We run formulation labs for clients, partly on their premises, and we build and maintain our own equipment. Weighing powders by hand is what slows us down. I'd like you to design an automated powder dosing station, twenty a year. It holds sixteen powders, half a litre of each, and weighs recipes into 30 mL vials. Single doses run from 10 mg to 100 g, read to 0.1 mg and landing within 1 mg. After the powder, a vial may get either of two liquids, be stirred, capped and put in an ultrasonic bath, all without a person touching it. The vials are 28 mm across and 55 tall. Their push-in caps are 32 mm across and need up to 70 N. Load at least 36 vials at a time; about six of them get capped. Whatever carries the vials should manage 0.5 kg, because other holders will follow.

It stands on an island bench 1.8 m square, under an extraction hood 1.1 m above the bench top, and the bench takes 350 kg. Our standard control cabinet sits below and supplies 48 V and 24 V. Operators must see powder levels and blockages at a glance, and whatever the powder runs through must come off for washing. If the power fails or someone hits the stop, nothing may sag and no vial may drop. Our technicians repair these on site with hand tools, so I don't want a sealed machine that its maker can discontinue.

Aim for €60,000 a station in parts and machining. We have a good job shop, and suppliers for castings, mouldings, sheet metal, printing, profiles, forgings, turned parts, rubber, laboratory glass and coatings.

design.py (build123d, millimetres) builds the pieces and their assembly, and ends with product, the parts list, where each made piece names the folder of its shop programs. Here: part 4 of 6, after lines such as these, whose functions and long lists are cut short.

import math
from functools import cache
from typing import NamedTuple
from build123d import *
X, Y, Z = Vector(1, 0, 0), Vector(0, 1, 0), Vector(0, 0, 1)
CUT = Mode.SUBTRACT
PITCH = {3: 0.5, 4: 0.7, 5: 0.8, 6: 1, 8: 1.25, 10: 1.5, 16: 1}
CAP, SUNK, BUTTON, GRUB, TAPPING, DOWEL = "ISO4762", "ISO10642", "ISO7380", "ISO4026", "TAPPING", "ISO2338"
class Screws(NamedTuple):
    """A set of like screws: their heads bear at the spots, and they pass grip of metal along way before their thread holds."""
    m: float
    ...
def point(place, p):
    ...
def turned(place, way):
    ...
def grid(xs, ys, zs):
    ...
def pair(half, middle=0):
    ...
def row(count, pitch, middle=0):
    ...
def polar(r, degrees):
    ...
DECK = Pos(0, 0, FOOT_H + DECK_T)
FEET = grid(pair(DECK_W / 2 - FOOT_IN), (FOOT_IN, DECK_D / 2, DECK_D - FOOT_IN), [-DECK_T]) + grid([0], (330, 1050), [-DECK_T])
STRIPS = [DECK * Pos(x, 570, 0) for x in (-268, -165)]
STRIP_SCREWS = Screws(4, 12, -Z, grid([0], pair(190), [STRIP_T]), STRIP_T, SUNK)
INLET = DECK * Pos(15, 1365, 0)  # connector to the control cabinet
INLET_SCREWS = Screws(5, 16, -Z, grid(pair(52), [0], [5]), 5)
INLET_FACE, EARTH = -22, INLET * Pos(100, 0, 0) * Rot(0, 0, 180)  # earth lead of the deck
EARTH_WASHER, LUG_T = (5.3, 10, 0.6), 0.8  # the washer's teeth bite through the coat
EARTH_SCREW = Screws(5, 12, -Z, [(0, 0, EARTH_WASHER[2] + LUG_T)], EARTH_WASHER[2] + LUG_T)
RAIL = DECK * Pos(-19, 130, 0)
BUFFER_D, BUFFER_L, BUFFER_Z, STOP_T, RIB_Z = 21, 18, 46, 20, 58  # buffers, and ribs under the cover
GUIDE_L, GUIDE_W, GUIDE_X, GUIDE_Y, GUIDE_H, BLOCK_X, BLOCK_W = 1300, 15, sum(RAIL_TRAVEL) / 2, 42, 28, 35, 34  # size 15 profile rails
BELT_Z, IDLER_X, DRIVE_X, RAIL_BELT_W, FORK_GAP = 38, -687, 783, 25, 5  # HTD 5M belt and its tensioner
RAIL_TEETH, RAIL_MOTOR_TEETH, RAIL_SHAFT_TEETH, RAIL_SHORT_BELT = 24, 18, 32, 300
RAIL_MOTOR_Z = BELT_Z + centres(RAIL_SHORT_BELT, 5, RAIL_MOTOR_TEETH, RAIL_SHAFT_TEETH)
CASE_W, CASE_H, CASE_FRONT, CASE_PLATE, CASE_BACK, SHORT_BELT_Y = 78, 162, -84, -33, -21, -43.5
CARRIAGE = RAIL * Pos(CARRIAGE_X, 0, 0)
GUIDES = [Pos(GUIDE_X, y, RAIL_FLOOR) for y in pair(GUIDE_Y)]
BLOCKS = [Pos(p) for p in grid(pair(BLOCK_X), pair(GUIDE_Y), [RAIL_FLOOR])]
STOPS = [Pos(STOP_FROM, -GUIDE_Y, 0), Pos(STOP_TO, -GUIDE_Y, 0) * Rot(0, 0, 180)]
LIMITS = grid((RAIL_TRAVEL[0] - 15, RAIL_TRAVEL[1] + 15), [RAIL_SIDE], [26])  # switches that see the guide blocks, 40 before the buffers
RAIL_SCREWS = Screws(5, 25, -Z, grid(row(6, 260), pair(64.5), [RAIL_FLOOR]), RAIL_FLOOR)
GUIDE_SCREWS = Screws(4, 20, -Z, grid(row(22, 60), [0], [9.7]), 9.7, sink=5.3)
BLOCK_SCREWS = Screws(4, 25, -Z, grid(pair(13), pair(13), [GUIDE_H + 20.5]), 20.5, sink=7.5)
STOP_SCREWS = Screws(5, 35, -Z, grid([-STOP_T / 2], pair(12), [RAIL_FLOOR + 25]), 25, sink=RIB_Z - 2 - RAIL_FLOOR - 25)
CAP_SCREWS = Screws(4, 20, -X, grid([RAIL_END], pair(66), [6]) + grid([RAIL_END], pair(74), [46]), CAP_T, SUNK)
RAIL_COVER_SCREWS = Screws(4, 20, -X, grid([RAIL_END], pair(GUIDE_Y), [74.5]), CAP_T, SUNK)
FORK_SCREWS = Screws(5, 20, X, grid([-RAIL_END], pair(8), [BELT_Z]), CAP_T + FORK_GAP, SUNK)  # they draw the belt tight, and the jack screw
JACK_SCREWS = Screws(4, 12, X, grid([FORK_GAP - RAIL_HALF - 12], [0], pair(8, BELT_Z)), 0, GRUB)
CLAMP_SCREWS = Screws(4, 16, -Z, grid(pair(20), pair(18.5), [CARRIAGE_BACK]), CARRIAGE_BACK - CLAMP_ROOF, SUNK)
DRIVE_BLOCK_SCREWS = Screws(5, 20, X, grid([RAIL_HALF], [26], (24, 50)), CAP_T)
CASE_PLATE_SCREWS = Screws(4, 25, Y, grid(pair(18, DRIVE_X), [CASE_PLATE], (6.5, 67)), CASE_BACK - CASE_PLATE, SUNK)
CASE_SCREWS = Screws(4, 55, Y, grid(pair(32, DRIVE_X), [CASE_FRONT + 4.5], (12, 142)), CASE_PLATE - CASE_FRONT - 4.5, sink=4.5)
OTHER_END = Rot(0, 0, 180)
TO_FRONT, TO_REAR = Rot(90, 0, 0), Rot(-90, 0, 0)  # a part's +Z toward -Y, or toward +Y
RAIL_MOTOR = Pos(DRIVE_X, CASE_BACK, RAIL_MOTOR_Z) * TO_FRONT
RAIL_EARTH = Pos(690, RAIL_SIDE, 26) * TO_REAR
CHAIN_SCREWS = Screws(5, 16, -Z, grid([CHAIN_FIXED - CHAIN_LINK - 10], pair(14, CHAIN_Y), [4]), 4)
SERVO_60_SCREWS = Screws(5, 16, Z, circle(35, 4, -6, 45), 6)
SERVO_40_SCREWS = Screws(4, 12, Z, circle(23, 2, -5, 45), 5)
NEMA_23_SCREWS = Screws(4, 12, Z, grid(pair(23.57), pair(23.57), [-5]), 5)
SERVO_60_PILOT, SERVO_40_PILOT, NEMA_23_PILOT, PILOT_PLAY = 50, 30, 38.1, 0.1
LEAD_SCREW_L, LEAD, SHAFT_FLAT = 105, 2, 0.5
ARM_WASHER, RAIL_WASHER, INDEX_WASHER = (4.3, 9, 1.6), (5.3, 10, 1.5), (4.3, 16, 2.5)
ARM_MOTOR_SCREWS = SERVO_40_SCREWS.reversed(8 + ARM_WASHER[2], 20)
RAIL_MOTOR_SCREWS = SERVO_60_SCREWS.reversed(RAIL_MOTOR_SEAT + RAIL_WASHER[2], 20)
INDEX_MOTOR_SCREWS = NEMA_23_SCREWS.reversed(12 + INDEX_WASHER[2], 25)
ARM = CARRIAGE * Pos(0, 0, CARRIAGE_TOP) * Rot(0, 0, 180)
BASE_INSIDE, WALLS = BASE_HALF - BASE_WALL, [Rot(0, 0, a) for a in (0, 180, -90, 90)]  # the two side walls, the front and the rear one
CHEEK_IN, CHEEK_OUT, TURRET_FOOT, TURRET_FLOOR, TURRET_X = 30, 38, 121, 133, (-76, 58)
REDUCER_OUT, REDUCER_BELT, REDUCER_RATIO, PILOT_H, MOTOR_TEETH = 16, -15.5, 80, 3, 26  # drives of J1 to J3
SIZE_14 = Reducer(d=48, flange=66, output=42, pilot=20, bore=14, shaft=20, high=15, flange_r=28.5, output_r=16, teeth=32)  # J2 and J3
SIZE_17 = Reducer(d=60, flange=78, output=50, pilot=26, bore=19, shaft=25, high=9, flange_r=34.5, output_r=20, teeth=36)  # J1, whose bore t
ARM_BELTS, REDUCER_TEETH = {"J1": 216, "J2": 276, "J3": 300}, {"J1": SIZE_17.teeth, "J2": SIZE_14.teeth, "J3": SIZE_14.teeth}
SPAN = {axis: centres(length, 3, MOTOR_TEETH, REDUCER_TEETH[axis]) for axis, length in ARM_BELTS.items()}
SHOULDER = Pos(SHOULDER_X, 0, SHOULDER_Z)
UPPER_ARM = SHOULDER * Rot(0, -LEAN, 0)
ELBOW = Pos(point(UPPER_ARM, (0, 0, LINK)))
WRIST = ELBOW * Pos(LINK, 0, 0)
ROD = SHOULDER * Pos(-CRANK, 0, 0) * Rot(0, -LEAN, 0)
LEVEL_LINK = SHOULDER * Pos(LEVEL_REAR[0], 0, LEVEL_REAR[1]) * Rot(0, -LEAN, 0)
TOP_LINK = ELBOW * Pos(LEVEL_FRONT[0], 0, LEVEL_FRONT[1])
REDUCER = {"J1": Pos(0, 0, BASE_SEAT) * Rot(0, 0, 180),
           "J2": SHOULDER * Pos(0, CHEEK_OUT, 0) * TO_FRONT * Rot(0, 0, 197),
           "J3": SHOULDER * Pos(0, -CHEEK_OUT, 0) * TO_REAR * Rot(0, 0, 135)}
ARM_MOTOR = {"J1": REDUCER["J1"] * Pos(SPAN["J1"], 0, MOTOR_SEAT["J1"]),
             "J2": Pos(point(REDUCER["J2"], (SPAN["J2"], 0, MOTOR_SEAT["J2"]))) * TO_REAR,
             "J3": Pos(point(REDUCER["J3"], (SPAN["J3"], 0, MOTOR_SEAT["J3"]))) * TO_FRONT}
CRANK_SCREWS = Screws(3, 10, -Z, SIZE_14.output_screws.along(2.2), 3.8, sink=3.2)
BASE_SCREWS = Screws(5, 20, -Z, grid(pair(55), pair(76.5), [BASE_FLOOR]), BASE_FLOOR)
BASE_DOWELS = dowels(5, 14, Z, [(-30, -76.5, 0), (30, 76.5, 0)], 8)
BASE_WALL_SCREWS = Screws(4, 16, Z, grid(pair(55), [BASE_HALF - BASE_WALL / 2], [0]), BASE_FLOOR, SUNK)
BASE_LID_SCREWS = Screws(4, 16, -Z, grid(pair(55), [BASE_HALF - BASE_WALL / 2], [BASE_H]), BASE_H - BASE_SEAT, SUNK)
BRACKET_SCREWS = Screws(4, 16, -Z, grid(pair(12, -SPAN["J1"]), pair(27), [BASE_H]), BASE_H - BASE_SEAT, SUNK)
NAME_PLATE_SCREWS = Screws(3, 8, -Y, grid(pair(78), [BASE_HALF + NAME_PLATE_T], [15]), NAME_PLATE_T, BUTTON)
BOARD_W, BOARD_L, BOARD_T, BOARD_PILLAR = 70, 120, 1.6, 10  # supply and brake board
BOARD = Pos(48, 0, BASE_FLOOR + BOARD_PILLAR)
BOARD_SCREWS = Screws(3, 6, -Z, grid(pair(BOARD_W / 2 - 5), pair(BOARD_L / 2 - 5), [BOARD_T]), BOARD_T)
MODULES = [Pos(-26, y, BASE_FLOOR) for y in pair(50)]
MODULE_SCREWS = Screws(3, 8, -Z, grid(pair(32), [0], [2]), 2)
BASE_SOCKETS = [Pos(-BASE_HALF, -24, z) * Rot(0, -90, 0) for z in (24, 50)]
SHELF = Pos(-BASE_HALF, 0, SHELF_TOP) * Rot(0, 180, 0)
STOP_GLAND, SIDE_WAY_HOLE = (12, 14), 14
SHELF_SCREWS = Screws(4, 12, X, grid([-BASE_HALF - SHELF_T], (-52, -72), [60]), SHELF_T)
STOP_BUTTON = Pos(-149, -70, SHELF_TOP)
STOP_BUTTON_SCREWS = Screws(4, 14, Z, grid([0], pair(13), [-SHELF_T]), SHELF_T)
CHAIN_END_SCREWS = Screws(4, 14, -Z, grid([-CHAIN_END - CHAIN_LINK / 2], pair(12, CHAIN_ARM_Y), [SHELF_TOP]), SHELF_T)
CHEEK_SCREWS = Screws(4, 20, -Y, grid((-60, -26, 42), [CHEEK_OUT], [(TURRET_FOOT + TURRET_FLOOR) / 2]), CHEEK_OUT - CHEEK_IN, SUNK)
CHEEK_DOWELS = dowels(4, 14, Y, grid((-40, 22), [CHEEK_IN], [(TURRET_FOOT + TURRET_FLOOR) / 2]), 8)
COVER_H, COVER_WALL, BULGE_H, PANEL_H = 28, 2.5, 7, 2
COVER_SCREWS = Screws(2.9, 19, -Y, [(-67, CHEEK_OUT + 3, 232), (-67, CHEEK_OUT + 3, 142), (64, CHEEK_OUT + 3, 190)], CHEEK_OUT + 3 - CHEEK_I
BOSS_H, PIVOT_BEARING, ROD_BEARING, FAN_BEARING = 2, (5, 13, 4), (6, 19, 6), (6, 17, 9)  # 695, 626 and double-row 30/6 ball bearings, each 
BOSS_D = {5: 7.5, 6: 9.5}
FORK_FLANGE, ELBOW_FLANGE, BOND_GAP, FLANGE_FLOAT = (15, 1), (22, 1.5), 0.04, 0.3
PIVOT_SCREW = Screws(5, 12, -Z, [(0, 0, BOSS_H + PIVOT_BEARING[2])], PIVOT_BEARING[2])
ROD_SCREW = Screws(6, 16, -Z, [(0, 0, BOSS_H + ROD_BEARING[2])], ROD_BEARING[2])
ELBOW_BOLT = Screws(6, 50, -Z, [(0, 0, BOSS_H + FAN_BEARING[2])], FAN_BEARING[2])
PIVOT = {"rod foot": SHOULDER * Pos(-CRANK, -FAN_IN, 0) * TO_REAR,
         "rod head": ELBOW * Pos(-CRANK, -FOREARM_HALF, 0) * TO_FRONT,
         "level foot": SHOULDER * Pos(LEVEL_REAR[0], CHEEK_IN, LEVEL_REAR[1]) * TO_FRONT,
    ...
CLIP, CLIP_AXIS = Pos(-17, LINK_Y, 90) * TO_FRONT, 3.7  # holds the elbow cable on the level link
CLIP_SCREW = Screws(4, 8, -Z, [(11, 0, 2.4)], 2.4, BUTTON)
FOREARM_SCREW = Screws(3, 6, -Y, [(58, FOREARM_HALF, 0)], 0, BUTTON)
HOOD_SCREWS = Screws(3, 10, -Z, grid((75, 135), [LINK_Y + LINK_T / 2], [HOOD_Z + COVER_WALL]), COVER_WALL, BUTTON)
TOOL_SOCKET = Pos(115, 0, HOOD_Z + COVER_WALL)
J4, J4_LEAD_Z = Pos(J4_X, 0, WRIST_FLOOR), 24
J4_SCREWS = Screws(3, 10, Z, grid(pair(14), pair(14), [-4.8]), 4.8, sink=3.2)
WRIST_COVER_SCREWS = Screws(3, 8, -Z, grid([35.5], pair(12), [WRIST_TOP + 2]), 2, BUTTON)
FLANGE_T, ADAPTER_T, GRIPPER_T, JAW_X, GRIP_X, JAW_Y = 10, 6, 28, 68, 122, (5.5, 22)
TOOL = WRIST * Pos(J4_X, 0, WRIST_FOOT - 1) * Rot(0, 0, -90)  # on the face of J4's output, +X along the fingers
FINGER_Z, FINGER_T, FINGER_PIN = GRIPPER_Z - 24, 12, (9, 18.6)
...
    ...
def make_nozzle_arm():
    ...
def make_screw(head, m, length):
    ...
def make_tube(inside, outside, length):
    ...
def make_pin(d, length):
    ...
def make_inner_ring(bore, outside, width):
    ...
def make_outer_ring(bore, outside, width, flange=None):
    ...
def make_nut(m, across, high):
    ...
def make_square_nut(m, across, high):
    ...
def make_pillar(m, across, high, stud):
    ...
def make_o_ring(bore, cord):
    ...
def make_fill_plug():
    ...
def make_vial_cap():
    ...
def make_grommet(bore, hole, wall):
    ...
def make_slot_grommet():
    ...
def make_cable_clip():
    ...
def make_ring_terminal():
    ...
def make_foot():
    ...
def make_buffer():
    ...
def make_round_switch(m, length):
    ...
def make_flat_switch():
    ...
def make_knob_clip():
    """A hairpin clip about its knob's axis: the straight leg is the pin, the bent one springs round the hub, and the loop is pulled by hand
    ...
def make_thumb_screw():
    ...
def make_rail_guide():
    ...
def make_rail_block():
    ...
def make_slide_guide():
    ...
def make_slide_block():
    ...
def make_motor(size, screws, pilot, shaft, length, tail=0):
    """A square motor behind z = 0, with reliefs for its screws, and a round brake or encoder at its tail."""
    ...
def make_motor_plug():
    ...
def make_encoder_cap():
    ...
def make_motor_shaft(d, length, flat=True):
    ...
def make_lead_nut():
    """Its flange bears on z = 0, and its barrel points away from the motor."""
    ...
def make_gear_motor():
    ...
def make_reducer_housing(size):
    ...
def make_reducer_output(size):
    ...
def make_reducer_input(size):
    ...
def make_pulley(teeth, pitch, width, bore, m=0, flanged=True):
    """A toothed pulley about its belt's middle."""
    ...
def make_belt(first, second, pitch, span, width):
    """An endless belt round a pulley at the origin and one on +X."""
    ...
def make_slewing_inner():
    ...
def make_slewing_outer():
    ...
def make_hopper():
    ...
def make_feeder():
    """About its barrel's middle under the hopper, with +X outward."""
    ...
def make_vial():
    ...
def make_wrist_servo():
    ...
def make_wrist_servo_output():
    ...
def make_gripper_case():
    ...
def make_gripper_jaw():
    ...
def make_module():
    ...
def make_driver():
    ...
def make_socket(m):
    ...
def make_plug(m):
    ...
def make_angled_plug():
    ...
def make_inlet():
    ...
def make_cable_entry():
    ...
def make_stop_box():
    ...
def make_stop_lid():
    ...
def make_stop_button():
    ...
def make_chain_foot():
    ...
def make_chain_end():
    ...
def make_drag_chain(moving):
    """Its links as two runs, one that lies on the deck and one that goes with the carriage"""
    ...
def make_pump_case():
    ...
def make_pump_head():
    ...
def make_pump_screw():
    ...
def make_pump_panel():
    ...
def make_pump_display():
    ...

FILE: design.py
def make_nozzle():
    with BuildPart() as nozzle:
        lathe([(1, -NOZZLE_L), (1.5, -NOZZLE_L), (1.5, 0), (4, 0), (4, 12), (2, 14), (2, 20), (1, 20)])
    return nozzle.part


def make_tank():
    x, y, deep = TANK
    with BuildPart() as tank:
        block(pair(174), pair(156), (RIM_Z, GRID_Z), 10)
        block(pair(x), pair(y), (RIM_Z - deep, RIM_Z), 12)
        block(pair(x - 1), pair(y - 1), (RIM_Z - deep + 1, GRID_Z), 11, CUT)
        rod(grid(row(3, 90), [0], [RIM_Z - deep]), -Z, 45, 48)  # transducers
        rod([(BATH_EARTH.position.X, 45, RIM_Z - deep)], -Z, 6, 10)  # stud of its earth lead
        rod([DRAIN_FOOT], -Z, 9, 18)
        drill([Vector(DRAIN_FOOT) + Z], -Z, 7, 19)
        clearance(GRID_SCREWS)
    return tank.part


def make_drain_coupling():
    r = DRAIN_D / 2
    with BuildPart() as coupling:
        lathe([(3, -32), (4.5, -32), (4.5, -14), (r, -14), (r, 0), (r + 3, 0), (r + 3, 16, 1), (6, 16), (6, 4), (3, 4)])
    return coupling.part


# ================================================================ assembly
COPIES = {}  # piece: [(copy, its place, its body, the number of its sub-assembly)]
BOUGHT_SCREWS, SCREW_TRAVEL = {}, {}


def put(name, shape, places, body="frame", each=1):
    """Copies of a piece. body is one name, or a name for each sub-assembly; a sub-assembly has each copies."""
    COPIES[name] = [(f"{name}-{k + 1}", place, body if isinstance(body, str) else body[k // each], k // each) for k, place in enumerate(places)]
    return [place * shape for place in places]


def screw(name, screws, frames, body="frame"):
    BOUGHT_SCREWS[name] = {"bought": f"{screws.head} {'' if screws.head == TAPPING else 'M'}{screws.m}x{screws.length}", "finish": "stainless steel"}
    SCREW_TRAVEL[name] = screws.length + screws.sink + 3
    sets = [screws.moved(frame) for frame in frames]
    return put(name, make_screw(screws.head, screws.m, screws.length), [place for s in sets for place in facing(s.spots, s.way)], body, len(screws.spots))


def dowel(name, pins, frames, body="frame"):
    BOUGHT_SCREWS[name] = {"bought": f"{DOWEL} {pins.m}x{pins.length}"}
    SCREW_TRAVEL[name] = pins.length
    sets = [pins.moved(frame) for frame in frames]
    return put(name, make_pin(pins.m, pins.length), [place for s in sets for place in facing(s.spots, -s.way)], body, len(pins.spots))


def within(frames, *places):
    return [frame * place for frame in frames for place in places]


def at(frame, spots):
    return [frame * Pos(p) for p in spots]


def washers(screws, washer, frames):
    return [place for frame in frames for place in at(frame, screws.along(washer[2]))]


def nuts(screws, frames, beyond=0):
    """The places of nuts on the screws' ends, or so far beyond their grip."""
    return within(frames, *facing(screws.along(screws.grip + beyond), -screws.way))


def set_screw(m, length, shaft):
    return Screws(m, length, -X, [(shaft / 2 - SHAFT_FLAT + length, 0, 0)], 0, GRUB)


def names(piece, only=None):
    return [copy for copy, _, _, k in COPIES[piece] if only is None or k in (only if isinstance(only, (list, range)) else [only])]


def rounded(vector):
    return [round(v, 5) + 0.0 for v in vector]


def fit(pieces, way=Z, travel=40, only=None, **more):
    """Steps that bring copies in along way, in the first piece's own coordinates; the parts of a unit, joined by " + ", go in together."""
    first, *others = pieces.split(" + ")
    steps = {}
    for copy, place, _, k in COPIES[first]:
        if copy in names(first, only):
            group = [copy] + [part for other in others for part in names(other, k)]
            steps.setdefault(tuple(rounded(turned(place, way))), []).extend(group)
    return [{"put": group, "from": list(way), "travel": travel, **more} for way, group in steps.items()]


def drive(*pieces, only=None):
    """Steps that drive screws or press dowels."""
    return [step for piece in pieces for step in fit(piece, Z, SCREW_TRAVEL[piece], only)]


def wind(piece, only=None):
    """A belt is laid on while its motor or idler stands slack, and is then tensioned"""
    return [{"put": [copy], "in_place": "threaded"} for copy in names(piece, only)]


def aside(name, steps, frame, way, travel):
    """A sub-assembly that is built on the bench, and then goes in as one."""
    return [{"group": name, "steps": steps}, {"put": ["@" + name], "from": rounded(turned(frame, way)), "travel": travel}]


def made(material, finish, *pieces):
    return {name: {"folder": name.lower().replace(" ", "_"), "material": material, "finish": finish} for name in pieces}


def unit(name, parts, **more):
    """A bought unit: each of its pieces with (material, finish, grams) or (material, finish, grams, threads)."""
    return {piece: {"bought": name, "material": m, "finish": f, "grams": g, **({"threads": t[0]} if t else {}), **more} for piece, (m, f, g, *t) in parts.items()}


def threads(spots, way, m, depth, male=False, pitch=None):
    return [{"male": male, "d": m, "pitch": pitch or PITCH[m], "from": rounded(p), "to": rounded(Vector(p) + way * depth)} for p in spots]


def takes(screws, depth):
    return threads(screws.along(screws.grip), screws.way, screws.m, depth)


def joint(name, kind, on, moves, place, axis, span=None, **more):
    return {"name": name, "type": kind, "on": on, "moves": moves, "at": rounded(place.position), "axis": rounded(turned(place, axis)), **({"range": list(span)} if span else {}), **more}


def spin(name, on, place, **more):
    return joint(name, "hinge", on, name, place, Z, **more)


def cable(d, finish, *legs):
    """Each leg: a body, a frame, and the cable's points in that frame."""
    spots = [(body, point(frame, p)) for body, frame, points in legs for p in points]
    runs = [(b - a).normalized() for (_, a), (_, b) in zip(spots, spots[1:])]
    ways = [runs[0], *[Vector(*[2 * u * v / (u + v) if u * v > 0 else 0 for u, v in zip(a, b)]) + (a + b) * 0.001 for a, b in zip(runs, runs[1:])], runs[-1]]
    return {"d": d, "finish": finish, "through": [[body, rounded(p), rounded(way.normalized())] for (body, p), way in zip(spots, ways)]}


AXES = ("J1", "J2", "J3")
CARRIES = ["carriage", "turret", "turret"]
INPUTS, ROTORS = [f"{axis} input" for axis in AXES], [f"{axis} rotor" for axis in AXES]
REDUCERS, ARM_MOTORS = [ARM * REDUCER[axis] for axis in AXES], [ARM * ARM_MOTOR[axis] for axis in AXES]
REDUCER_PULLEYS, MOTOR_PULLEYS = within(REDUCERS, Pos(0, 0, REDUCER_BELT)), within(ARM_MOTORS, Pos(0, 0, 23.5))
PIVOTS = [ARM * place for place in PIVOT.values()]
PIVOT_HOLDERS = ["crank", "forearm", "turret", "fan plate", "fan plate", "wrist"] + ["forearm"] * 5
PIVOT_LINKS = ["push rod", "push rod", "level link", "level link", "top link", "top link", "fan plate", "upper arm", "upper arm", "wrist", "wrist"]
RODS, LEVELS, FAN, ELBOWS, WRISTS = slice(2), slice(2, 6), 6, slice(7, 9), slice(9, 11)
PIVOT_SEATS = within(PIVOTS, Pos(0, 0, BOSS_H))
EARTHS = [EARTH, RAIL * RAIL_EARTH, HUB * TABLE_EARTH, BATH * BATH_EARTH]
HAND = ARM * TOOL
HANDS = [HAND, HAND * Pos(0, 0, 2 * FINGER_Z + FINGER_T) * Rot(180, 0, 0)]
JAWS = ["left jaw", "right jaw"]
FINGER_PINS = [(x, y, FINGER_Z - 12) for y in (FINGER_PIN[1], -FINGER_PIN[1]) for x in pair(FINGER_PIN[0], GRIP_X)]
DRIVE_SHAFT = RAIL * Pos(DRIVE_X, 0, BELT_Z) * TO_FRONT
IDLER = RAIL * Pos(IDLER_X, 0, BELT_Z) * TO_FRONT
SHAFT_PULLEY, RAIL_PULLEY = DRIVE_SHAFT * Pos(0, 0, -SHORT_BELT_Y), RAIL * RAIL_MOTOR * Pos(0, 0, CASE_BACK - SHORT_BELT_Y)
INDEX_PULLEY = HUB * INDEX_MOTOR * Pos(0, 0, INDEX_BELT_Z - LEG_H)
PLACES = within([HUB], *STATIONS)
HOPPERS, FEEDS = within(PLACES, HOPPER), within(PLACES, FEED)
KNOBS, FEED_KNOBS = within(HOPPERS, Pos(0, 0, STEM_TOP)), within(FEEDS, Pos(0, 0, AUGER_KNOB))
STIRRERS, AUGERS = [f"stirrer {k + 1}" for k in range(STATION_COUNT)], [f"feed screw {k + 1}" for k in range(STATION_COUNT)]
STIRRER_SEATS = within(HOPPERS, Pos(0, 0, STIRRER_SEAT), Pos(0, 0, STEM_TOP - STIRRER_BEARING[2]))
SLIDES = [HUB * HEAD, HUB * FEED_DRIVE]
SLIDERS, SPINDLES, BLADES = ["head lift", "feed slide"], ["stirrer spindle", "feed spindle"], ["stirrer blade", "feed blade"]
LEAD_SCREWS = ["head lead screw", "feed lead screw", "press lead screw"]
GEAR_MOTORS = within(SLIDES, Pos(0, 0, SLIDER_SHELF[1]) * Rot(180, 0, 0))
LEAD_MOTORS = within(SLIDES, SLIDE_MOTOR) + [PRESS * Pos(0, 0, PRESS_SHELF)]
LEAD_NUTS = within(SLIDES, Pos(SLIDE_SCREW_X, 0, SLIDER_Z[1]) * Rot(180, 0, 0)) + [PRESS * Pos(0, 0, PRESS_BEAM[0]) * Rot(0, 0, 90)]
STEPPERS = [HUB * INDEX_MOTOR, LIQUID * SPINNER]
PUMP_PLACES = within([PUMP_FRAME], *PUMPS)
PUMP_ROTORS = within(PUMP_PLACES, Pos(PUMP_AXIS[0], -50, PUMP_AXIS[1]) * TO_FRONT)
SIDEWAYS = Rot(0, 90, 0)
SWITCHES = [RAIL * Pos(x, GUIDE_Y + 18, z) * TO_FRONT for x, _, z in LIMITS] + [HUB * Pos(*polar(HOME_R, HOME_WAY), RING_Z - 1)]
SWITCH_NUTS = [HUB * Pos(*polar(HOME_R, HOME_WAY), LEG_H) * Rot(180, 0, 0)] + within(at(RAIL, LIMITS), TO_REAR)
CLINCH_NUTS = nuts(BATH_HOOD_SCREWS, [BATH * OTHER_END, BATH], SHEET_T) + nuts(CASE_COVER_SCREWS, [HUB * DRIVER_CASE], SHEET_T)
BARRIER = STAND * SENSOR_POSTS[0] * Pos(-8, 0, SENSOR_Z) * Rot(0, -90, 0)
BARRIER_NUTS = within([STAND * SENSOR_POSTS[0]], Pos(0, 0, SENSOR_Z) * Rot(0, -90, 0), Pos(SENSOR_POST_T, 0, SENSOR_Z) * SIDEWAYS)
NEST = STAND * BALANCE * Pos(0, 0, PAN_Z)
PRESS_LEFT = PRESS * PRESS_SIDES[0] * OTHER_END


if __name__ == "__main__":
    assembly = Compound(children=[
        *put("Deck", make_deck(), [DECK]),  # Deck
        *put("Foot", make_foot(), at(DECK, FEET)),  # Foot
        *put("Deck strip", make_deck_strip(), STRIPS),  # Deck strip
        *screw("Strip screw", STRIP_SCREWS, STRIPS),  # Strip screw
        *put("Cabinet connector", make_inlet(), [INLET]),  # Cabinet connector
        *put("Cable entry", make_cable_entry(), [INLET]),  # Cable entry
        *screw("Connector screw", INLET_SCREWS, [INLET]),  # Connector screw
        *put("Earth washer", make_tube(*EARTH_WASHER), EARTHS),  # Earth washer
        *put("Earth terminal", make_ring_terminal(), EARTHS),  # Earth terminal
        *screw("Earth screw", EARTH_SCREW, EARTHS),  # Earth screw

        *put("Rail body", make_rail_body(), [RAIL]),  # Rail body
        *screw("Rail screw", RAIL_SCREWS, [RAIL]),  # Rail screw
        *put("Rail guide", make_rail_guide(), within([RAIL], *GUIDES)),  # Rail guide
        *screw("Guide screw", GUIDE_SCREWS, within([RAIL], *GUIDES)),  # Guide screw
        *put("Rail block", make_rail_block(), within([CARRIAGE], *BLOCKS), "carriage"),  # Rail block
        *put("Rail stop", make_rail_stop(), within([RAIL], *STOPS)),  # Rail stop
        *screw("Stop screw", STOP_SCREWS, within([RAIL], *STOPS)),  # Stop screw
        *put("Rail buffer", make_buffer(), within([RAIL], *[p * Pos(0, 0, BUFFER_Z) * SIDEWAYS for p in STOPS])),  # Rail buffer
        *put("Home switch", make_round_switch(8, 32), SWITCHES),  # Home switch
        *put("Idler end cap", make_idler_end_cap(), [RAIL * OTHER_END]),  # Idler end cap
        *put("Drive end cap", make_drive_end_cap(), [RAIL]),  # Drive end cap
        *screw("End cap screw", CAP_SCREWS, [RAIL * OTHER_END, RAIL]),  # End cap screw
        *put("Idler fork", make_idler_fork(), [RAIL]),  # Idler fork
        *screw("Fork screw", FORK_SCREWS, [RAIL]),  # Fork screw
        *screw("Jack screw, thread lock", JACK_SCREWS, [RAIL]),  # Jack screw, thread lock
        *put("Idler pin", make_pin(8, 45), [IDLER * Pos(0, 0, -22.5)]),  # Idler pin
        *put("Idler pulley", make_pulley(RAIL_TEETH, 5, RAIL_BELT_W, 8.06), [IDLER], "rail idler"),  # Idler pulley
        *put("Drive block", make_drive_block(), [RAIL]),  # Drive block
        *screw("Drive block screw", DRIVE_BLOCK_SCREWS, [RAIL]),  # Drive block screw
        *put("Drive shaft", make_drive_shaft(), [DRIVE_SHAFT], "rail shaft"),  # Drive shaft
        *put("Drive bearing inner", make_inner_ring(12, 28, 8), at(DRIVE_SHAFT, [(0, 0, -28), (0, 0, -CASE_BACK)]), "rail shaft"),  # Drive bearing inner
        *put("Drive bearing outer", make_outer_ring(12, 28, 8), at(DRIVE_SHAFT, [(0, 0, -28), (0, 0, -CASE_BACK)])),  # Drive bearing outer
        *put("Rail pulley", make_pulley(RAIL_TEETH, 5, RAIL_BELT_W, 15, 5), [DRIVE_SHAFT], "rail shaft"),  # Rail pulley
        *screw("Rail pulley set screw, thread lock", set_screw(5, 8, 15), [DRIVE_SHAFT], "rail shaft"),  # Rail pulley set screw, thread lock
        *put("Shaft pulley", make_pulley(RAIL_SHAFT_TEETH, 5, 15, 12, 5, flanged=False), [SHAFT_PULLEY], "rail shaft"),  # Shaft pulley
        *screw("Shaft pulley set screw, thread lock", set_screw(5, 10, 12), [SHAFT_PULLEY], "rail shaft"),  # Shaft pulley set screw, thread lock
        *put("Belt case plate", make_belt_case_plate(), [RAIL]),  # Belt case plate
        *screw("Case plate screw", CASE_PLATE_SCREWS, [RAIL]),  # Case plate screw
        *put("Rail motor", make_motor(60, SERVO_60_SCREWS, SERVO_60_PILOT, 14, 86), [RAIL * RAIL_MOTOR]),  # Rail motor
        *put("Rail motor encoder", make_encoder_cap(), [RAIL * RAIL_MOTOR]),  # Rail motor encoder

        *put("Rail motor shaft", make_motor_shaft(14, 30), [RAIL * RAIL_MOTOR], "rail rotor"),  # Rail motor shaft
        *screw("Rail motor screw, thread lock", RAIL_MOTOR_SCREWS, [RAIL * RAIL_MOTOR]),  # Rail motor screw, thread lock
        *put("Rail motor washer", make_tube(*RAIL_WASHER), washers(RAIL_MOTOR_SCREWS, RAIL_WASHER, [RAIL * RAIL_MOTOR]), "frame", 4),  # Rail motor washer
        *put("Rail motor nut", make_square_nut(5, 8, 4), nuts(RAIL_MOTOR_SCREWS, [RAIL * RAIL_MOTOR]), "frame", 4),  # Rail motor nut
        *put("Rail motor pulley", make_pulley(RAIL_MOTOR_TEETH, 5, 15, 14, 4), [RAIL_PULLEY], "rail rotor"),  # Rail motor pulley
        *screw("Rail motor set screw, thread lock", set_screw(4, 5, 14), [RAIL_PULLEY], "rail rotor"),  # Rail motor set screw, thread lock
        *put("Rail motor belt", make_belt(RAIL_SHAFT_TEETH, RAIL_MOTOR_TEETH, 5, RAIL_MOTOR_Z - BELT_Z, 15), [SHAFT_PULLEY * Rot(0, 0, 90)]),  # Rail motor belt
        *put("Rail belt", make_belt(RAIL_TEETH, RAIL_TEETH, 5, DRIVE_X - IDLER_X, RAIL_BELT_W), [IDLER]),  # Rail belt
        *put("Belt case", make_belt_case(), [RAIL]),  # Belt case
        *screw("Belt case screw", CASE_SCREWS, [RAIL]),  # Belt case screw
        *put("Carriage", make_carriage(), [CARRIAGE], "carriage"),  # Carriage
        *screw("Block screw", BLOCK_SCREWS, within([CARRIAGE], *BLOCKS), "carriage"),  # Block screw
        *put("Belt clamp", make_belt_clamp(), [CARRIAGE], "carriage"),  # Belt clamp
        *screw("Belt clamp screw, thread lock", CLAMP_SCREWS, [CARRIAGE], "carriage"),  # Belt clamp screw, thread lock
        *put("Rail cover", make_rail_cover(), [RAIL]),  # Rail cover
        *screw("Rail cover screw", RAIL_COVER_SCREWS, [RAIL * OTHER_END, RAIL]),  # Rail cover screw
        *put("Chain foot", make_chain_foot(), [DECK]),  # Chain foot
        *put("Chain end", make_chain_end(), [ARM], "carriage"),  # Chain end
        *put("Chain lower run", make_drag_chain(False), [DECK]),  # Chain lower run
        *put("Chain upper run", make_drag_chain(True), [DECK], "carriage"),  # Chain upper run
        *screw("Chain foot screw", CHAIN_SCREWS, [DECK]),  # Chain foot screw
        *screw("Chain end screw", CHAIN_END_SCREWS, [ARM], "carriage"),  # Chain end screw

        *put("Base floor", make_base_floor(), [ARM], "carriage"),  # Base floor
        *dowel("Base dowel", BASE_DOWELS, [ARM], "carriage"),  # Base dowel
        *put("Base wall", make_base_wall(), within([ARM], *WALLS[:2]), "carriage"),  # Base wall
        *put("Base front wall", make_base_front_wall(), [ARM * WALLS[2]], "carriage"),  # Base front wall
        *put("Base rear wall", make_base_rear_wall(), [ARM * WALLS[3]], "carriage"),  # Base rear wall
        *put("Base lid", make_base_lid(), [ARM], "carriage"),  # Base lid
        *screw("Base screw", BASE_SCREWS, [ARM], "carriage"),  # Base screw
        *screw("Base wall screw", BASE_WALL_SCREWS, within([ARM], *WALLS), "carriage"),  # Base wall screw
        *screw("Base lid screw", BASE_LID_SCREWS, within([ARM], *WALLS), "carriage"),  # Base lid screw
        *put("Name plate", make_name_plate(), within([ARM], *WALLS[:2]), "carriage"),  # Name plate
        *screw("Name plate screw, thread lock", NAME_PLATE_SCREWS, within([ARM], *WALLS[:2]), "carriage"),  # Name plate screw, thread lock
        *put("Board pillar", make_pillar(3, 5.5, BOARD_PILLAR, 6), at(ARM * BOARD, BOARD_SCREWS.along(BOARD_T + BOARD_PILLAR)), "carriage"),  # Board pillar
        *put("Supply board", make_supply_board(), [ARM * BOARD], "carriage"),  # Supply board
        *screw("Board screw", BOARD_SCREWS, [ARM * BOARD], "carriage"),  # Board screw
        *put("Arm controller", make_module(), [ARM * MODULES[1]], "carriage"),  # Arm controller
        *put("Servo drive", make_module(), [ARM * MODULES[0]], "carriage"),  # Servo drive
        *screw("Module screw, thread lock", MODULE_SCREWS, within([ARM], *MODULES), "carriage"),  # Module screw, thread lock
        *put("Power socket", make_socket(16), [ARM * BASE_SOCKETS[0]], "carriage"),  # Power socket
        *put("Power plug", make_angled_plug(), [ARM * BASE_SOCKETS[0]], "carriage"),  # Power plug
        *put("Base socket", make_socket(16), [ARM * BASE_SOCKETS[1]], "carriage"),  # Base socket
        *put("Base plug", make_angled_plug(), [ARM * BASE_SOCKETS[1]], "carriage"),  # Base plug
        *put("Stop shelf", make_stop_shelf(), [ARM * SHELF], "carriage"),  # Stop shelf
        *screw("Stop shelf screw", SHELF_SCREWS, [ARM], "carriage"),  # Stop shelf screw
        *put("Stop button box", make_stop_box(), [ARM * STOP_BUTTON], "carriage"),  # Stop button box
        *put("Stop button lid", make_stop_lid(), [ARM * STOP_BUTTON], "carriage"),  # Stop button lid
        *put("Stop button", make_stop_button(), [ARM * STOP_BUTTON], "carriage"),  # Stop button
        *screw("Stop button screw", STOP_BUTTON_SCREWS, [ARM * STOP_BUTTON], "carriage"),  # Stop button screw
        *put("Motor bracket", make_motor_bracket(), [ARM], "carriage"),  # Motor bracket
        *screw("Motor bracket screw", BRACKET_SCREWS, [ARM], "carriage"),  # Motor bracket screw
        *put("Base reducer housing", make_reducer_housing(SIZE_17), REDUCERS[:1], "carriage"),  # Base reducer housing
        *put("Base reducer output", make_reducer_output(SIZE_17), REDUCERS[:1], "turret"),  # Base reducer output
        *put("Base reducer input", make_reducer_input(SIZE_17), REDUCERS[:1], INPUTS),  # Base reducer input
        *screw("Base reducer screw, thread lock", SIZE_17.screws, REDUCERS[:1], "carriage"),  # Base reducer screw, thread lock
        *put("Base reducer pulley", make_pulley(SIZE_17.teeth, 3, 6, SIZE_17.shaft, 3, flanged=False), REDUCER_PULLEYS[:1], INPUTS),  # Base reducer pulley
        *screw("Base reducer pulley set screw, thread lock", set_screw(3, 4, SIZE_17.shaft), REDUCER_PULLEYS[:1], INPUTS),  # Base reducer pulley set screw, thread lock
        *put("Reducer housing", make_reducer_housing(SIZE_14), REDUCERS[1:], "turret"),  # Reducer housing
        *put("Reducer output", make_reducer_output(SIZE_14), REDUCERS[1:], ["upper arm", "crank"]),  # Reducer output
        *put("Reducer input", make_reducer_input(SIZE_14), REDUCERS[1:], INPUTS[1:]),  # Reducer input
        *screw("Reducer screw, thread lock", SIZE_14.screws, REDUCERS[1:], "turret"),  # Reducer screw, thread lock
        *put("Reducer pulley", make_pulley(SIZE_14.teeth, 3, 6, SIZE_14.shaft, 3, flanged=False), REDUCER_PULLEYS[1:], INPUTS[1:]),  # Reducer pulley
        *screw("Reducer pulley set screw, thread lock", set_screw(3, 4, SIZE_14.shaft), REDUCER_PULLEYS[1:], INPUTS[1:]),  # Reducer pulley set screw, thread lock
        *put("Base motor", make_motor(40, SERVO_40_SCREWS, SERVO_40_PILOT, 8, 46, 16), ARM_MOTORS[:1], "carriage"),  # Base motor
        *put("Base motor shaft", make_motor_shaft(8, 28), ARM_MOTORS[:1], ROTORS),  # Base motor shaft
        *put("Turret motor", make_motor(40, SERVO_40_SCREWS, SERVO_40_PILOT, 8, 58, 34), ARM_MOTORS[1:], "turret"),  # Turret motor
        *put("Turret motor shaft", make_motor_shaft(8, 28), ARM_MOTORS[1:], ROTORS[1:]),  # Turret motor shaft
        *put("Turret motor plug", make_motor_plug(), ARM_MOTORS[1:], "turret"),  # Turret motor plug
        *screw("Arm motor screw, thread lock", ARM_MOTOR_SCREWS, ARM_MOTORS, CARRIES),  # Arm motor screw, thread lock
        *put("Arm motor washer", make_tube(*ARM_WASHER), washers(ARM_MOTOR_SCREWS, ARM_WASHER, ARM_MOTORS), CARRIES, 2),  # Arm motor washer
        *put("Arm motor nut", make_square_nut(4, 7, 3.2), nuts(ARM_MOTOR_SCREWS, ARM_MOTORS), CARRIES, 2),  # Arm motor nut
        *put("Arm motor pulley", make_pulley(MOTOR_TEETH, 3, 6, 8, 3), MOTOR_PULLEYS, ROTORS),  # Arm motor pulley
        *screw("Arm motor set screw, thread lock", set_screw(3, 6, 8), MOTOR_PULLEYS, ROTORS),  # Arm motor set screw, thread lock
        *put("J1 belt", make_belt(REDUCER_TEETH["J1"], MOTOR_TEETH, 3, SPAN["J1"], 6), REDUCER_PULLEYS[:1], "carriage"),  # J1 belt
        *put("J2 belt", make_belt(REDUCER_TEETH["J2"], MOTOR_TEETH, 3, SPAN["J2"], 6), REDUCER_PULLEYS[1:2], "turret"),  # J2 belt
        *put("J3 belt", make_belt(REDUCER_TEETH["J3"], MOTOR_TEETH, 3, SPAN["J3"], 6), REDUCER_PULLEYS[2:], "turret"),  # J3 belt
        *screw("Turret floor screw, thread lock", SIZE_17.output_screws, REDUCERS[:1], "turret"),  # Turret floor screw, thread lock
        *dowel("Turret floor dowel", SIZE_17.dowel, REDUCERS[:1], "turret"),  # Turret floor dowel
        *screw("Output screw, thread lock", SIZE_14.output_screws, REDUCERS[1:2], "upper arm"),  # Output screw, thread lock
        *screw("Crank screw, thread lock", CRANK_SCREWS, REDUCERS[2:], "crank"),  # Crank screw, thread lock
        *dowel("Output dowel", SIZE_14.dowel, REDUCERS[1:], ["upper arm", "crank"]),  # Output dowel
        *put("Turret floor", make_turret_floor(), [ARM], "turret"),  # Turret floor
        *put("Cable liner", make_cable_liner(), [ARM * Pos(0, 0, TURRET_FLOOR)], "turret"),  # Cable liner
        *put("Shoulder cheek", make_shoulder_cheek(), [ARM], "turret"),  # Shoulder cheek
        *put("Elbow cheek", make_elbow_cheek(), [ARM], "turret"),  # Elbow cheek
        *screw("Shoulder cheek screw", CHEEK_SCREWS, [ARM], "turret"),  # Shoulder cheek screw
        *screw("Elbow cheek screw", both_sides(CHEEK_SCREWS)[1], [ARM], "turret"),  # Elbow cheek screw
        *dowel("Shoulder cheek dowel", CHEEK_DOWELS, [ARM], "turret"),  # Shoulder cheek dowel
        *dowel("Elbow cheek dowel", both_sides(CHEEK_DOWELS)[1], [ARM], "turret"),  # Elbow cheek dowel
        *put("Turret nose", make_turret_nose(), [ARM], "turret"),  # Turret nose
        *put("Turret hood", make_turret_hood(), [ARM], "turret"),  # Turret hood
        *put("Shoulder cover", make_shoulder_cover(), [ARM], "turret"),  # Shoulder cover
        *put("Elbow cover", make_elbow_cover(), [ARM], "turret"),  # Elbow cover
        *screw("Shoulder cover screw", COVER_SCREWS, [ARM], "turret"),  # Shoulder cover screw
        *screw("Elbow cover screw", both_sides(COVER_SCREWS)[1], [ARM], "turret"),  # Elbow cover screw
        *put("Upper arm", make_upper_arm(), [ARM * UPPER_ARM], "upper arm"),  # Upper arm
        *put("Crank", make_crank(), [ARM * SHOULDER], "crank"),  # Crank
        *put("Push rod", make_push_rod(), [ARM * ROD], "push rod"),  # Push rod
        *put("Forearm", make_forearm(), [ARM * ELBOW], "forearm"),  # Forearm
        *screw("Forearm screw, thread lock", FOREARM_SCREW, [ARM * ELBOW], "forearm"),  # Forearm screw, thread lock
        *put("Fan plate", make_fan_plate(), [ARM * ELBOW], "fan plate"),  # Fan plate
        *put("Level link", make_level_link(), [ARM * LEVEL_LINK], "level link"),  # Level link
        *put("Cable clip", make_cable_clip(), [ARM * LEVEL_LINK * CLIP], "level link"),  # Cable clip
        *screw("Cable clip screw, thread lock", CLIP_SCREW, [ARM * LEVEL_LINK * CLIP], "level link"),  # Cable clip screw, thread lock
        *put("Top link", make_top_link(), [ARM * TOP_LINK], "top link"),  # Top link
        *put("Link hood", make_link_hood(), [ARM * TOP_LINK], "top link"),  # Link hood
        *screw("Link hood screw", HOOD_SCREWS, [ARM * TOP_LINK], "top link"),  # Link hood screw
        *put("Tool socket", make_socket(12), [ARM * TOP_LINK * TOOL_SOCKET], "top link"),  # Tool socket
        *put("Tool plug", make_plug(12), [ARM * TOP_LINK * TOOL_SOCKET], "top link"),  # Tool plug
        *put("Tool socket nut", make_nut(12, 18, 6), [ARM * TOP_LINK * TOOL_SOCKET * Pos(0, 0, -COVER_WALL - 6)], "top link"),  # Tool socket nut
        *put("Rod bearing inner", make_inner_ring(*ROD_BEARING), PIVOT_SEATS[RODS], PIVOT_HOLDERS[RODS]),  # Rod bearing inner
        *put("Rod bearing outer", make_outer_ring(*ROD_BEARING), PIVOT_SEATS[RODS], "push rod"),  # Rod bearing outer
        *put("Pivot bearing inner", make_inner_ring(*PIVOT_BEARING), PIVOT_SEATS[LEVELS], PIVOT_HOLDERS[LEVELS]),  # Pivot bearing inner
        *put("Pivot bearing outer", make_outer_ring(*PIVOT_BEARING), PIVOT_SEATS[LEVELS], PIVOT_LINKS[LEVELS]),  # Pivot bearing outer
        *put("Fan bearing inner", make_inner_ring(*FAN_BEARING), [PIVOT_SEATS[FAN]], "forearm"),  # Fan bearing inner
        *put("Fan bearing outer", make_outer_ring(*FAN_BEARING), [PIVOT_SEATS[FAN]], "fan plate"),  # Fan bearing outer
        *put("Elbow bearing inner", make_inner_ring(*ROD_BEARING), PIVOT_SEATS[ELBOWS], "forearm"),  # Elbow bearing inner
        *put("Elbow bearing outer", make_outer_ring(*ROD_BEARING, ELBOW_FLANGE), PIVOT_SEATS[ELBOWS], "upper arm"),  # Elbow bearing outer
        *put("Fork bearing inner", make_inner_ring(*PIVOT_BEARING), PIVOT_SEATS[WRISTS], "forearm"),  # Fork bearing inner
        *put("Fork bearing outer", make_outer_ring(*PIVOT_BEARING, FORK_FLANGE), PIVOT_SEATS[WRISTS], "wrist"),  # Fork bearing outer
        *put("Pivot spacer", make_tube(ELBOW_BOLT.m + 0.1, BOSS_D[ELBOW_BOLT.m], BOSS_H), [PIVOTS[FAN]], "forearm"),  # Pivot spacer
        *screw("Rod screw, thread lock", ROD_SCREW, PIVOTS[RODS], PIVOT_HOLDERS[RODS]),  # Rod screw, thread lock
        *screw("Pivot screw, thread lock", PIVOT_SCREW, PIVOTS[LEVELS], PIVOT_HOLDERS[LEVELS]),  # Pivot screw, thread lock
        *screw("Elbow bolt", ELBOW_BOLT, [PIVOTS[FAN]], "forearm"),  # Elbow bolt
        *put("Elbow nut", make_nut(6, 10, 7), [PIVOT_SEATS[ELBOWS][1] * Pos(0, 0, ROD_BEARING[2])], "forearm"),  # Elbow nut
        *screw("Wrist bolt", PIVOT_SCREW._replace(length=35), [ARM * PIVOT["wrist near"]], "forearm"),  # Wrist bolt
        *put("Pivot nut", make_nut(5, 8, 6.2), [PIVOT_SEATS[WRISTS][1] * Pos(0, 0, PIVOT_BEARING[2])], "forearm"),  # Pivot nut
        *put("Wrist", make_wrist(), [ARM * WRIST], "wrist"),  # Wrist
        *put("Wrist servo", make_wrist_servo(), [ARM * WRIST * J4], "wrist"),  # Wrist servo
        *put("Wrist servo output", make_wrist_servo_output(), [HAND], "hand"),  # Wrist servo output
        *screw("Wrist servo screw, thread lock", J4_SCREWS, [ARM * WRIST * J4], "wrist"),  # Wrist servo screw, thread lock
        *put("Wrist cover", make_wrist_cover(), [ARM * WRIST], "wrist"),  # Wrist cover
        *screw("Wrist cover screw", WRIST_COVER_SCREWS, [ARM * WRIST], "wrist"),  # Wrist cover screw
        *put("Tool flange", make_tool_flange(), [HAND], "hand"),  # Tool flange
        *screw("Flange screw, thread lock", FLANGE_SCREWS, [HAND], "hand"),  # Flange screw, thread lock
        *dowel("Flange dowel", FLANGE_DOWEL, [HAND], "hand"),  # Flange dowel
        *put("Gripper adapter", make_gripper_adapter(), [HAND], "hand"),  # Gripper adapter
        *screw("Adapter screw, thread lock", ADAPTER_SCREWS, [HAND], "hand"),  # Adapter screw, thread lock
        *dowel("Adapter dowel", ADAPTER_DOWEL, [HAND], "hand"),  # Adapter dowel
        *put("Gripper case", make_gripper_case(), [HAND], "hand"),  # Gripper case
        *screw("Gripper screw", GRIPPER_SCREWS, [HAND], "hand"),  # Gripper screw
        *dowel("Gripper dowel", GRIPPER_DOWELS, [HAND], "hand"),  # Gripper dowel
        *put("Gripper jaw", make_gripper_jaw(), HANDS, JAWS),  # Gripper jaw
        *put("Finger", make_finger(), HANDS, JAWS),  # Finger
        *screw("Finger screw, thread lock", FINGER_SCREWS, HANDS, JAWS),  # Finger screw, thread lock
        *put("Finger pin", make_pin(4, 24), at(HAND, FINGER_PINS), JAWS, 2),  # Finger pin
        *put("Finger pad", make_tube(3.9, 5.7, 12), at(HAND, FINGER_PINS), JAWS, 2),  # Finger pad

        *put("Leg", make_leg(), at(HUB, LEGS)),  # Leg
        *put("Leg stud", make_screw(GRUB, 8, 30), at(HUB * Pos(0, 0, 14), LEGS)),  # Leg stud
        *put("Carousel table", make_carousel_table(), [HUB]),  # Carousel table
        *screw("Leg screw", LEG_SCREWS, [HUB]),  # Leg screw
        *put("Slewing ring inner", make_slewing_inner(), [HUB]),  # Slewing ring inner
        *put("Slewing ring outer", make_slewing_outer(), [HUB], "carousel"),  # Slewing ring outer
        *screw("Slewing ring screw", SLEW_SCREWS, [HUB]),  # Slewing ring screw
        *dowel("Slewing ring dowel", SLEW_DOWELS, [HUB]),  # Slewing ring dowel
        *put("Index motor", make_motor(56.4, NEMA_23_SCREWS, NEMA_23_PILOT, INDEX_SHAFT, 104, 14), STEPPERS[:1]),  # Index motor
        *put("Index motor shaft", make_motor_shaft(INDEX_SHAFT, 30), STEPPERS[:1], "index rotor"),  # Index motor shaft
        *put("Stepper", make_motor(56.4, NEMA_23_SCREWS, NEMA_23_PILOT, 8, 62, 14), STEPPERS[1:]),  # Stepper
        *put("Stepper shaft", make_motor_shaft(8, ROTOR_SHAFT), STEPPERS[1:], "spinner"),  # Stepper shaft
        *screw("Stepper screw, thread lock", NEMA_23_SCREWS, STEPPERS[1:] + LEAD_MOTORS),  # Stepper screw, thread lock
        *screw("Index motor screw, thread lock", INDEX_MOTOR_SCREWS, STEPPERS[:1]),  # Index motor screw, thread lock
        *put("Index motor washer", make_tube(*INDEX_WASHER), washers(INDEX_MOTOR_SCREWS, INDEX_WASHER, STEPPERS[:1]), "frame", 4),  # Index motor washer
        *put("Index motor nut", make_square_nut(4, 7, 3.2), nuts(INDEX_MOTOR_SCREWS, STEPPERS[:1]), "frame", 4),  # Index motor nut
        *put("Index pulley", make_pulley(INDEX_TEETH, 5, 9, INDEX_SHAFT, 4), [INDEX_PULLEY], "index rotor"),  # Index pulley
        *screw("Index pulley set screw, thread lock", set_screw(4, 10, INDEX_SHAFT), [INDEX_PULLEY], "index rotor"),  # Index pulley set screw, thread lock
        *put("Index belt", make_belt(SLEW_TEETH, INDEX_TEETH, 5, INDEX_SPAN, 9), [HUB * Rot(0, 0, INDEX_WAY) * Pos(0, 0, INDEX_BELT_Z)]),  # Index belt
        *put("Carousel ring", make_carousel_ring(), [HUB], "carousel"),  # Carousel ring
        *screw("Ring screw", RING_SCREWS, [HUB], "carousel"),  # Ring screw
        *dowel("Ring dowel", RING_DOWELS, [HUB], "carousel"),  # Ring dowel
        *put("Post", make_post(), within(PLACES, POST), "carousel"),  # Post
        *screw("Post foot screw", POST_FOOT_SCREWS, within(PLACES, POST), "carousel"),  # Post foot screw
        *put("Top ring", make_top_ring(), [HUB], "carousel"),  # Top ring
        *screw("Post head screw", POST_HEAD_SCREWS, within(PLACES, POST), "carousel"),  # Post head screw
        *put("Feeder block", make_feeder_block(), FEEDS, "carousel"),  # Feeder block
        *screw("Feeder block screw", FEEDER_BLOCK_SCREWS, PLACES, "carousel"),  # Feeder block screw
        *dowel("Feeder block dowel", FEEDER_BLOCK_DOWELS, PLACES, "carousel"),  # Feeder block dowel
        *put("Barrel O-ring", make_o_ring(BARREL_D, 2), within(FEEDS, *[Pos(0, 0, z) for z in BARREL_RINGS]), "carousel", 2),  # Barrel O-ring
        *put("Feed screw", make_feed_screw(), FEEDS, AUGERS),  # Feed screw
        *put("Feed screw O-ring", make_o_ring(10.5, 2), within(FEEDS, Pos(0, 0, AUGER_RING)), AUGERS),  # Feed screw O-ring
        *put("Feed knob", make_feed_knob(), FEED_KNOBS, AUGERS),  # Feed knob
        *put("Feed knob clip", make_knob_clip(), within(FEED_KNOBS, Pos(0, 0, KNOB_SCREW_Z)), AUGERS),  # Feed knob clip
        *put("Glass feeder", make_feeder(), within(PLACES, Pos(HOPPER_R, 0, FEED_Z)), "carousel"),  # Glass feeder
        *put("Thumb screw", make_thumb_screw(), within(FEEDS, *facing(THUMB_SCREW.spots, THUMB_SCREW.way)), "carousel"),  # Thumb screw
        *put("Hopper sleeve", make_tube(*SLEEVE), within(PLACES, Pos(HOPPER_R, 0, FEED_Z + FEEDER_SOCKET[1])), "carousel"),  # Hopper sleeve
        *put("Hopper holder", make_hopper_holder(), HOPPERS, "carousel"),  # Hopper holder
        *screw("Holder screw", HOLDER_SCREWS, HOPPERS, "carousel"),  # Holder screw
        *dowel("Holder dowel", HOLDER_DOWELS, HOPPERS, "carousel"),  # Holder dowel
        *screw("Tag screw", TAG_SCREW, HOPPERS, "carousel"),  # Tag screw
        *put("Hopper", make_hopper(), HOPPERS, "carousel"),  # Hopper
        *put("Lid O-ring", make_o_ring(HOPPER_D, 2), within(HOPPERS, Pos(0, 0, RIM_SEAT + 4.8)), "carousel"),  # Lid O-ring
        *put("Hopper lid", make_hopper_lid(), HOPPERS, "carousel"),  # Hopper lid
        *screw("Lid screw", LID_SCREWS, HOPPERS, "carousel"),  # Lid screw
        *put("Fill plug", make_fill_plug(), within(HOPPERS, FILL), "carousel"),  # Fill plug
        *put("Stirrer bearing inner", make_inner_ring(*STIRRER_BEARING), STIRRER_SEATS, STIRRERS, 2),  # Stirrer bearing inner
        *put("Stirrer bearing outer", make_outer_ring(*STIRRER_BEARING), STIRRER_SEATS, "carousel", 2),  # Stirrer bearing outer
        *put("Stirrer seal", make_tube(STIRRER_D, STIRRER_BEARING[1], 4), within(HOPPERS, Pos(0, 0, -1.5)), "carousel"),  # Stirrer seal
        *put("Stirrer shaft", make_stirrer_shaft(), HOPPERS, STIRRERS),  # Stirrer shaft
        *put("Stirrer comb", make_stirrer_comb(), HOPPERS, STIRRERS),  # Stirrer comb
        *put("Knob", make_knob(), KNOBS, STIRRERS),  # Knob
        *screw("Knob set screw, thread lock", set_screw(4, 4, STIRRER_BEARING[0]), within(KNOBS, Pos(0, 0, KNOB_SCREW_Z)), STIRRERS),  # Knob set screw, thread lock

        *put("Column plate", make_column_plate(), within([HUB], *COLUMNS)),  # Column plate
        *screw("Column screw", COLUMN_SCREWS, within([HUB], *COLUMNS)),  # Column screw
        *dowel("Column dowel", COLUMN_DOWEL, within([HUB], *COLUMNS)),  # Column dowel
        *put("Head plate", make_head_plate(), [HUB]),  # Head plate
        *screw("Right head plate screw", HEAD_PLATE_SCREWS, [HUB]),  # Right head plate screw
        *screw("Left head plate screw", both_sides(HEAD_PLATE_SCREWS)[1], [HUB]),  # Left head plate screw
        *put("Tie plate", make_tie_plate(), [HUB]),  # Tie plate
        *screw("Tie screw", TIE_SCREWS, within([HUB], *COLUMNS)),  # Tie screw
        *put("Motor driver", make_driver(), within([HUB], *DRIVERS)),  # Motor driver
        *screw("Driver screw", DRIVER_SCREWS, within([HUB], *DRIVERS)),  # Driver screw

        *put("Driver case", make_driver_case(), [HUB * DRIVER_CASE]),  # Driver case
        *put("Driver cover", make_driver_cover(), [HUB * DRIVER_CASE]),  # Driver cover
        *screw("Driver cover screw", CASE_COVER_SCREWS, [HUB * DRIVER_CASE]),  # Driver cover screw
        *put("Case grommet", make_grommet(10, SIDE_WAY_HOLE, SHEET_T), within([HUB], *SIDE_WAYS) + [BATH * BATH_WAY]),  # Case grommet
        *put("Slot grommet", make_slot_grommet(), [HUB * CABLE_SLOT]),  # Slot grommet
        *screw("Right driver case screw", DRIVER_CASE_SCREWS, [HUB]),  # Right driver case screw
        *screw("Left driver case screw", both_sides(DRIVER_CASE_SCREWS)[1], [HUB]),  # Left driver case screw
        *put("Wedge", make_wedge(), within([HUB], *WEDGES)),  # Wedge
        *screw("Wedge screw", WEDGE_SCREWS, within([HUB], *WEDGES)),  # Wedge screw
        *put("Slide base", make_slide_base(), SLIDES),  # Slide base
        *screw("Slide screw", SLIDE_SCREWS, SLIDES),  # Slide screw
        *put("Slide guide", make_slide_guide(), SLIDES),  # Slide guide
        *put("Slide block", make_slide_block(), SLIDES, SLIDERS),  # Slide block
        *screw("Slide guide screw", SLIDE_GUIDE_SCREWS, SLIDES),  # Slide guide screw
        *put("Slide switch", make_flat_switch(), within(SLIDES, SLIDE_SWITCH)),  # Slide switch
        *screw("Slide switch screw", SLIDE_SWITCH_SCREW, within(SLIDES, SLIDE_SWITCH)),  # Slide switch screw
        *put("Slider", make_slider(), SLIDES, SLIDERS),  # Slider
        *screw("Slider screw", SLIDER_SCREWS, SLIDES, SLIDERS),  # Slider screw
        *put("Lead screw motor", make_motor(56.4, NEMA_23_SCREWS, NEMA_23_PILOT, 8, 64), LEAD_MOTORS),  # Lead screw motor
        *put("Lead screw", make_motor_shaft(8, LEAD_SCREW_L, False), LEAD_MOTORS, LEAD_SCREWS),  # Lead screw
        *put("Lead nut", make_lead_nut(), LEAD_NUTS, SLIDERS + ["press"]),  # Lead nut
        *screw("Slide nut screw", SLIDE_NUT_SCREWS, SLIDES, SLIDERS),  # Slide nut screw
        *put("Gear motor", make_gear_motor(), GEAR_MOTORS, SLIDERS),  # Gear motor
        *put("Gear motor shaft", make_motor_shaft(6, 15), GEAR_MOTORS, SPINDLES),  # Gear motor shaft
        *screw("Gear motor screw, thread lock", GEAR_MOTOR_SCREWS, SLIDES, SLIDERS),  # Gear motor screw, thread lock
        *put("Blade holder", make_blade_holder(), SLIDES, SPINDLES),  # Blade holder
        *put("Blade spring", make_blade_spring(), within(SLIDES, Pos(0, 0, SPRING_SEAT)), SPINDLES),  # Blade spring
        *put("Blade", make_blade(), SLIDES, BLADES),  # Blade
        *put("Blade pin", make_pin(*BLADE_PIN), within(SLIDES, Pos(-BLADE_PIN[1] / 2, 0, BLADE_PIN_Z) * SIDEWAYS), BLADES),  # Blade pin
        *screw("Blade set screw, thread lock", BLADE_SCREW, SLIDES, SPINDLES),  # Blade set screw, thread lock

        *put("Table side", make_table_side(), [TABLE * TABLE_SIDES[0] * OTHER_END, TABLE * TABLE_SIDES[1]]),  # Table side
        *put("Table beam", make_table_beam(), at(TABLE, grid([0], pair(sum(TABLE_LEG) / 2), [0]))),  # Table beam
        *put("Table top", make_table_top(), [TABLE]),  # Table top
        *screw("Table foot screw", TABLE_FOOT_SCREWS, within([TABLE], *TABLE_SIDES)),  # Table foot screw
        *screw("Table beam screw", TABLE_BEAM_SCREWS, [TABLE * TABLE_SIDES[0] * OTHER_END, TABLE * TABLE_SIDES[1]]),  # Table beam screw
        *screw("Table top screw", TABLE_TOP_SCREWS, within([TABLE], *TABLE_SIDES)),  # Table top screw
        *put("Rack floor", make_rack_floor(), [TABLE]),  # Rack floor
        *put("Rack pillar", make_pillar(4, 7, PILLAR_H, 12), at(TABLE, RACK_PILLARS)),  # Rack pillar
        *put("Rack top", make_rack_top(), [TABLE]),  # Rack top
        *screw("Rack screw", RACK_SCREWS, [TABLE]),  # Rack screw
        *put("Vial", make_vial(), at(TABLE, VIAL_PLACES) + [NEST * Pos(0, 0, NEST_FLOOR)]),  # Vial
        *put("Vial cap", make_vial_cap(), at(TABLE, CAP_PLACES)),  # Vial cap

        *put("Pump frame side", make_pump_frame_side(), [PUMP_FRAME * FRAME_SIDES[0] * OTHER_END, PUMP_FRAME * FRAME_SIDES[1]]),  # Pump frame side
        *put("Pump shelf", make_pump_shelf(), at(PUMP_FRAME, [(0, 0, z - FRAME_SHELVES[0]) for z in FRAME_SHELVES])),  # Pump shelf
        *screw("Pump frame foot screw", FRAME_FOOT_SCREWS, within([PUMP_FRAME], *FRAME_SIDES)),  # Pump frame foot screw
        *screw("Pump shelf screw", FRAME_SHELF_SCREWS, [PUMP_FRAME * FRAME_SIDES[0] * OTHER_END, PUMP_FRAME * FRAME_SIDES[1]]),  # Pump shelf screw
        *put("Pump case", make_pump_case(), PUMP_PLACES),  # Pump case
        *put("Pump head", make_pump_head(), PUMP_PLACES),  # Pump head
        *put("Pump head screw", make_pump_screw(), within(PUMP_PLACES, *[Pos(x, -55, PUMP_AXIS[1] - 18) * TO_FRONT for x in pair(32, PUMP_AXIS[0])]), "frame", 2),  # Pump head screw
        *put("Pump panel", make_pump_panel(), PUMP_PLACES),  # Pump panel
        *put("Pump display", make_pump_display(), PUMP_PLACES),  # Pump display
        *put("Pump rotor", make_motor_shaft(14, 9), PUMP_ROTORS, ["pump 1", "pump 2"]),  # Pump rotor

        *put("Liquid stand side", make_liquid_stand_side(), [LIQUID * LIQUID_SIDES[0] * OTHER_END, LIQUID * LIQUID_SIDES[1]]),  # Liquid stand side
        *put("Liquid stand beam", make_liquid_stand_beam(), at(LIQUID, grid([0], pair(sum(LIQUID_LEG) / 2), [0]))),  # Liquid stand beam
        *put("Liquid stand top", make_liquid_stand_top(), [LIQUID]),  # Liquid stand top
        *screw("Liquid stand foot screw", LIQUID_FOOT_SCREWS, within([LIQUID], *LIQUID_SIDES)),  # Liquid stand foot screw
        *screw("Liquid stand beam screw", LIQUID_BEAM_SCREWS, [LIQUID * LIQUID_SIDES[0] * OTHER_END, LIQUID * LIQUID_SIDES[1]]),  # Liquid stand beam screw
        *screw("Liquid stand top screw", LIQUID_TOP_SCREWS, within([LIQUID], *LIQUID_SIDES)),  # Liquid stand top screw
        *put("Nozzle arm", make_nozzle_arm(), [LIQUID]),  # Nozzle arm
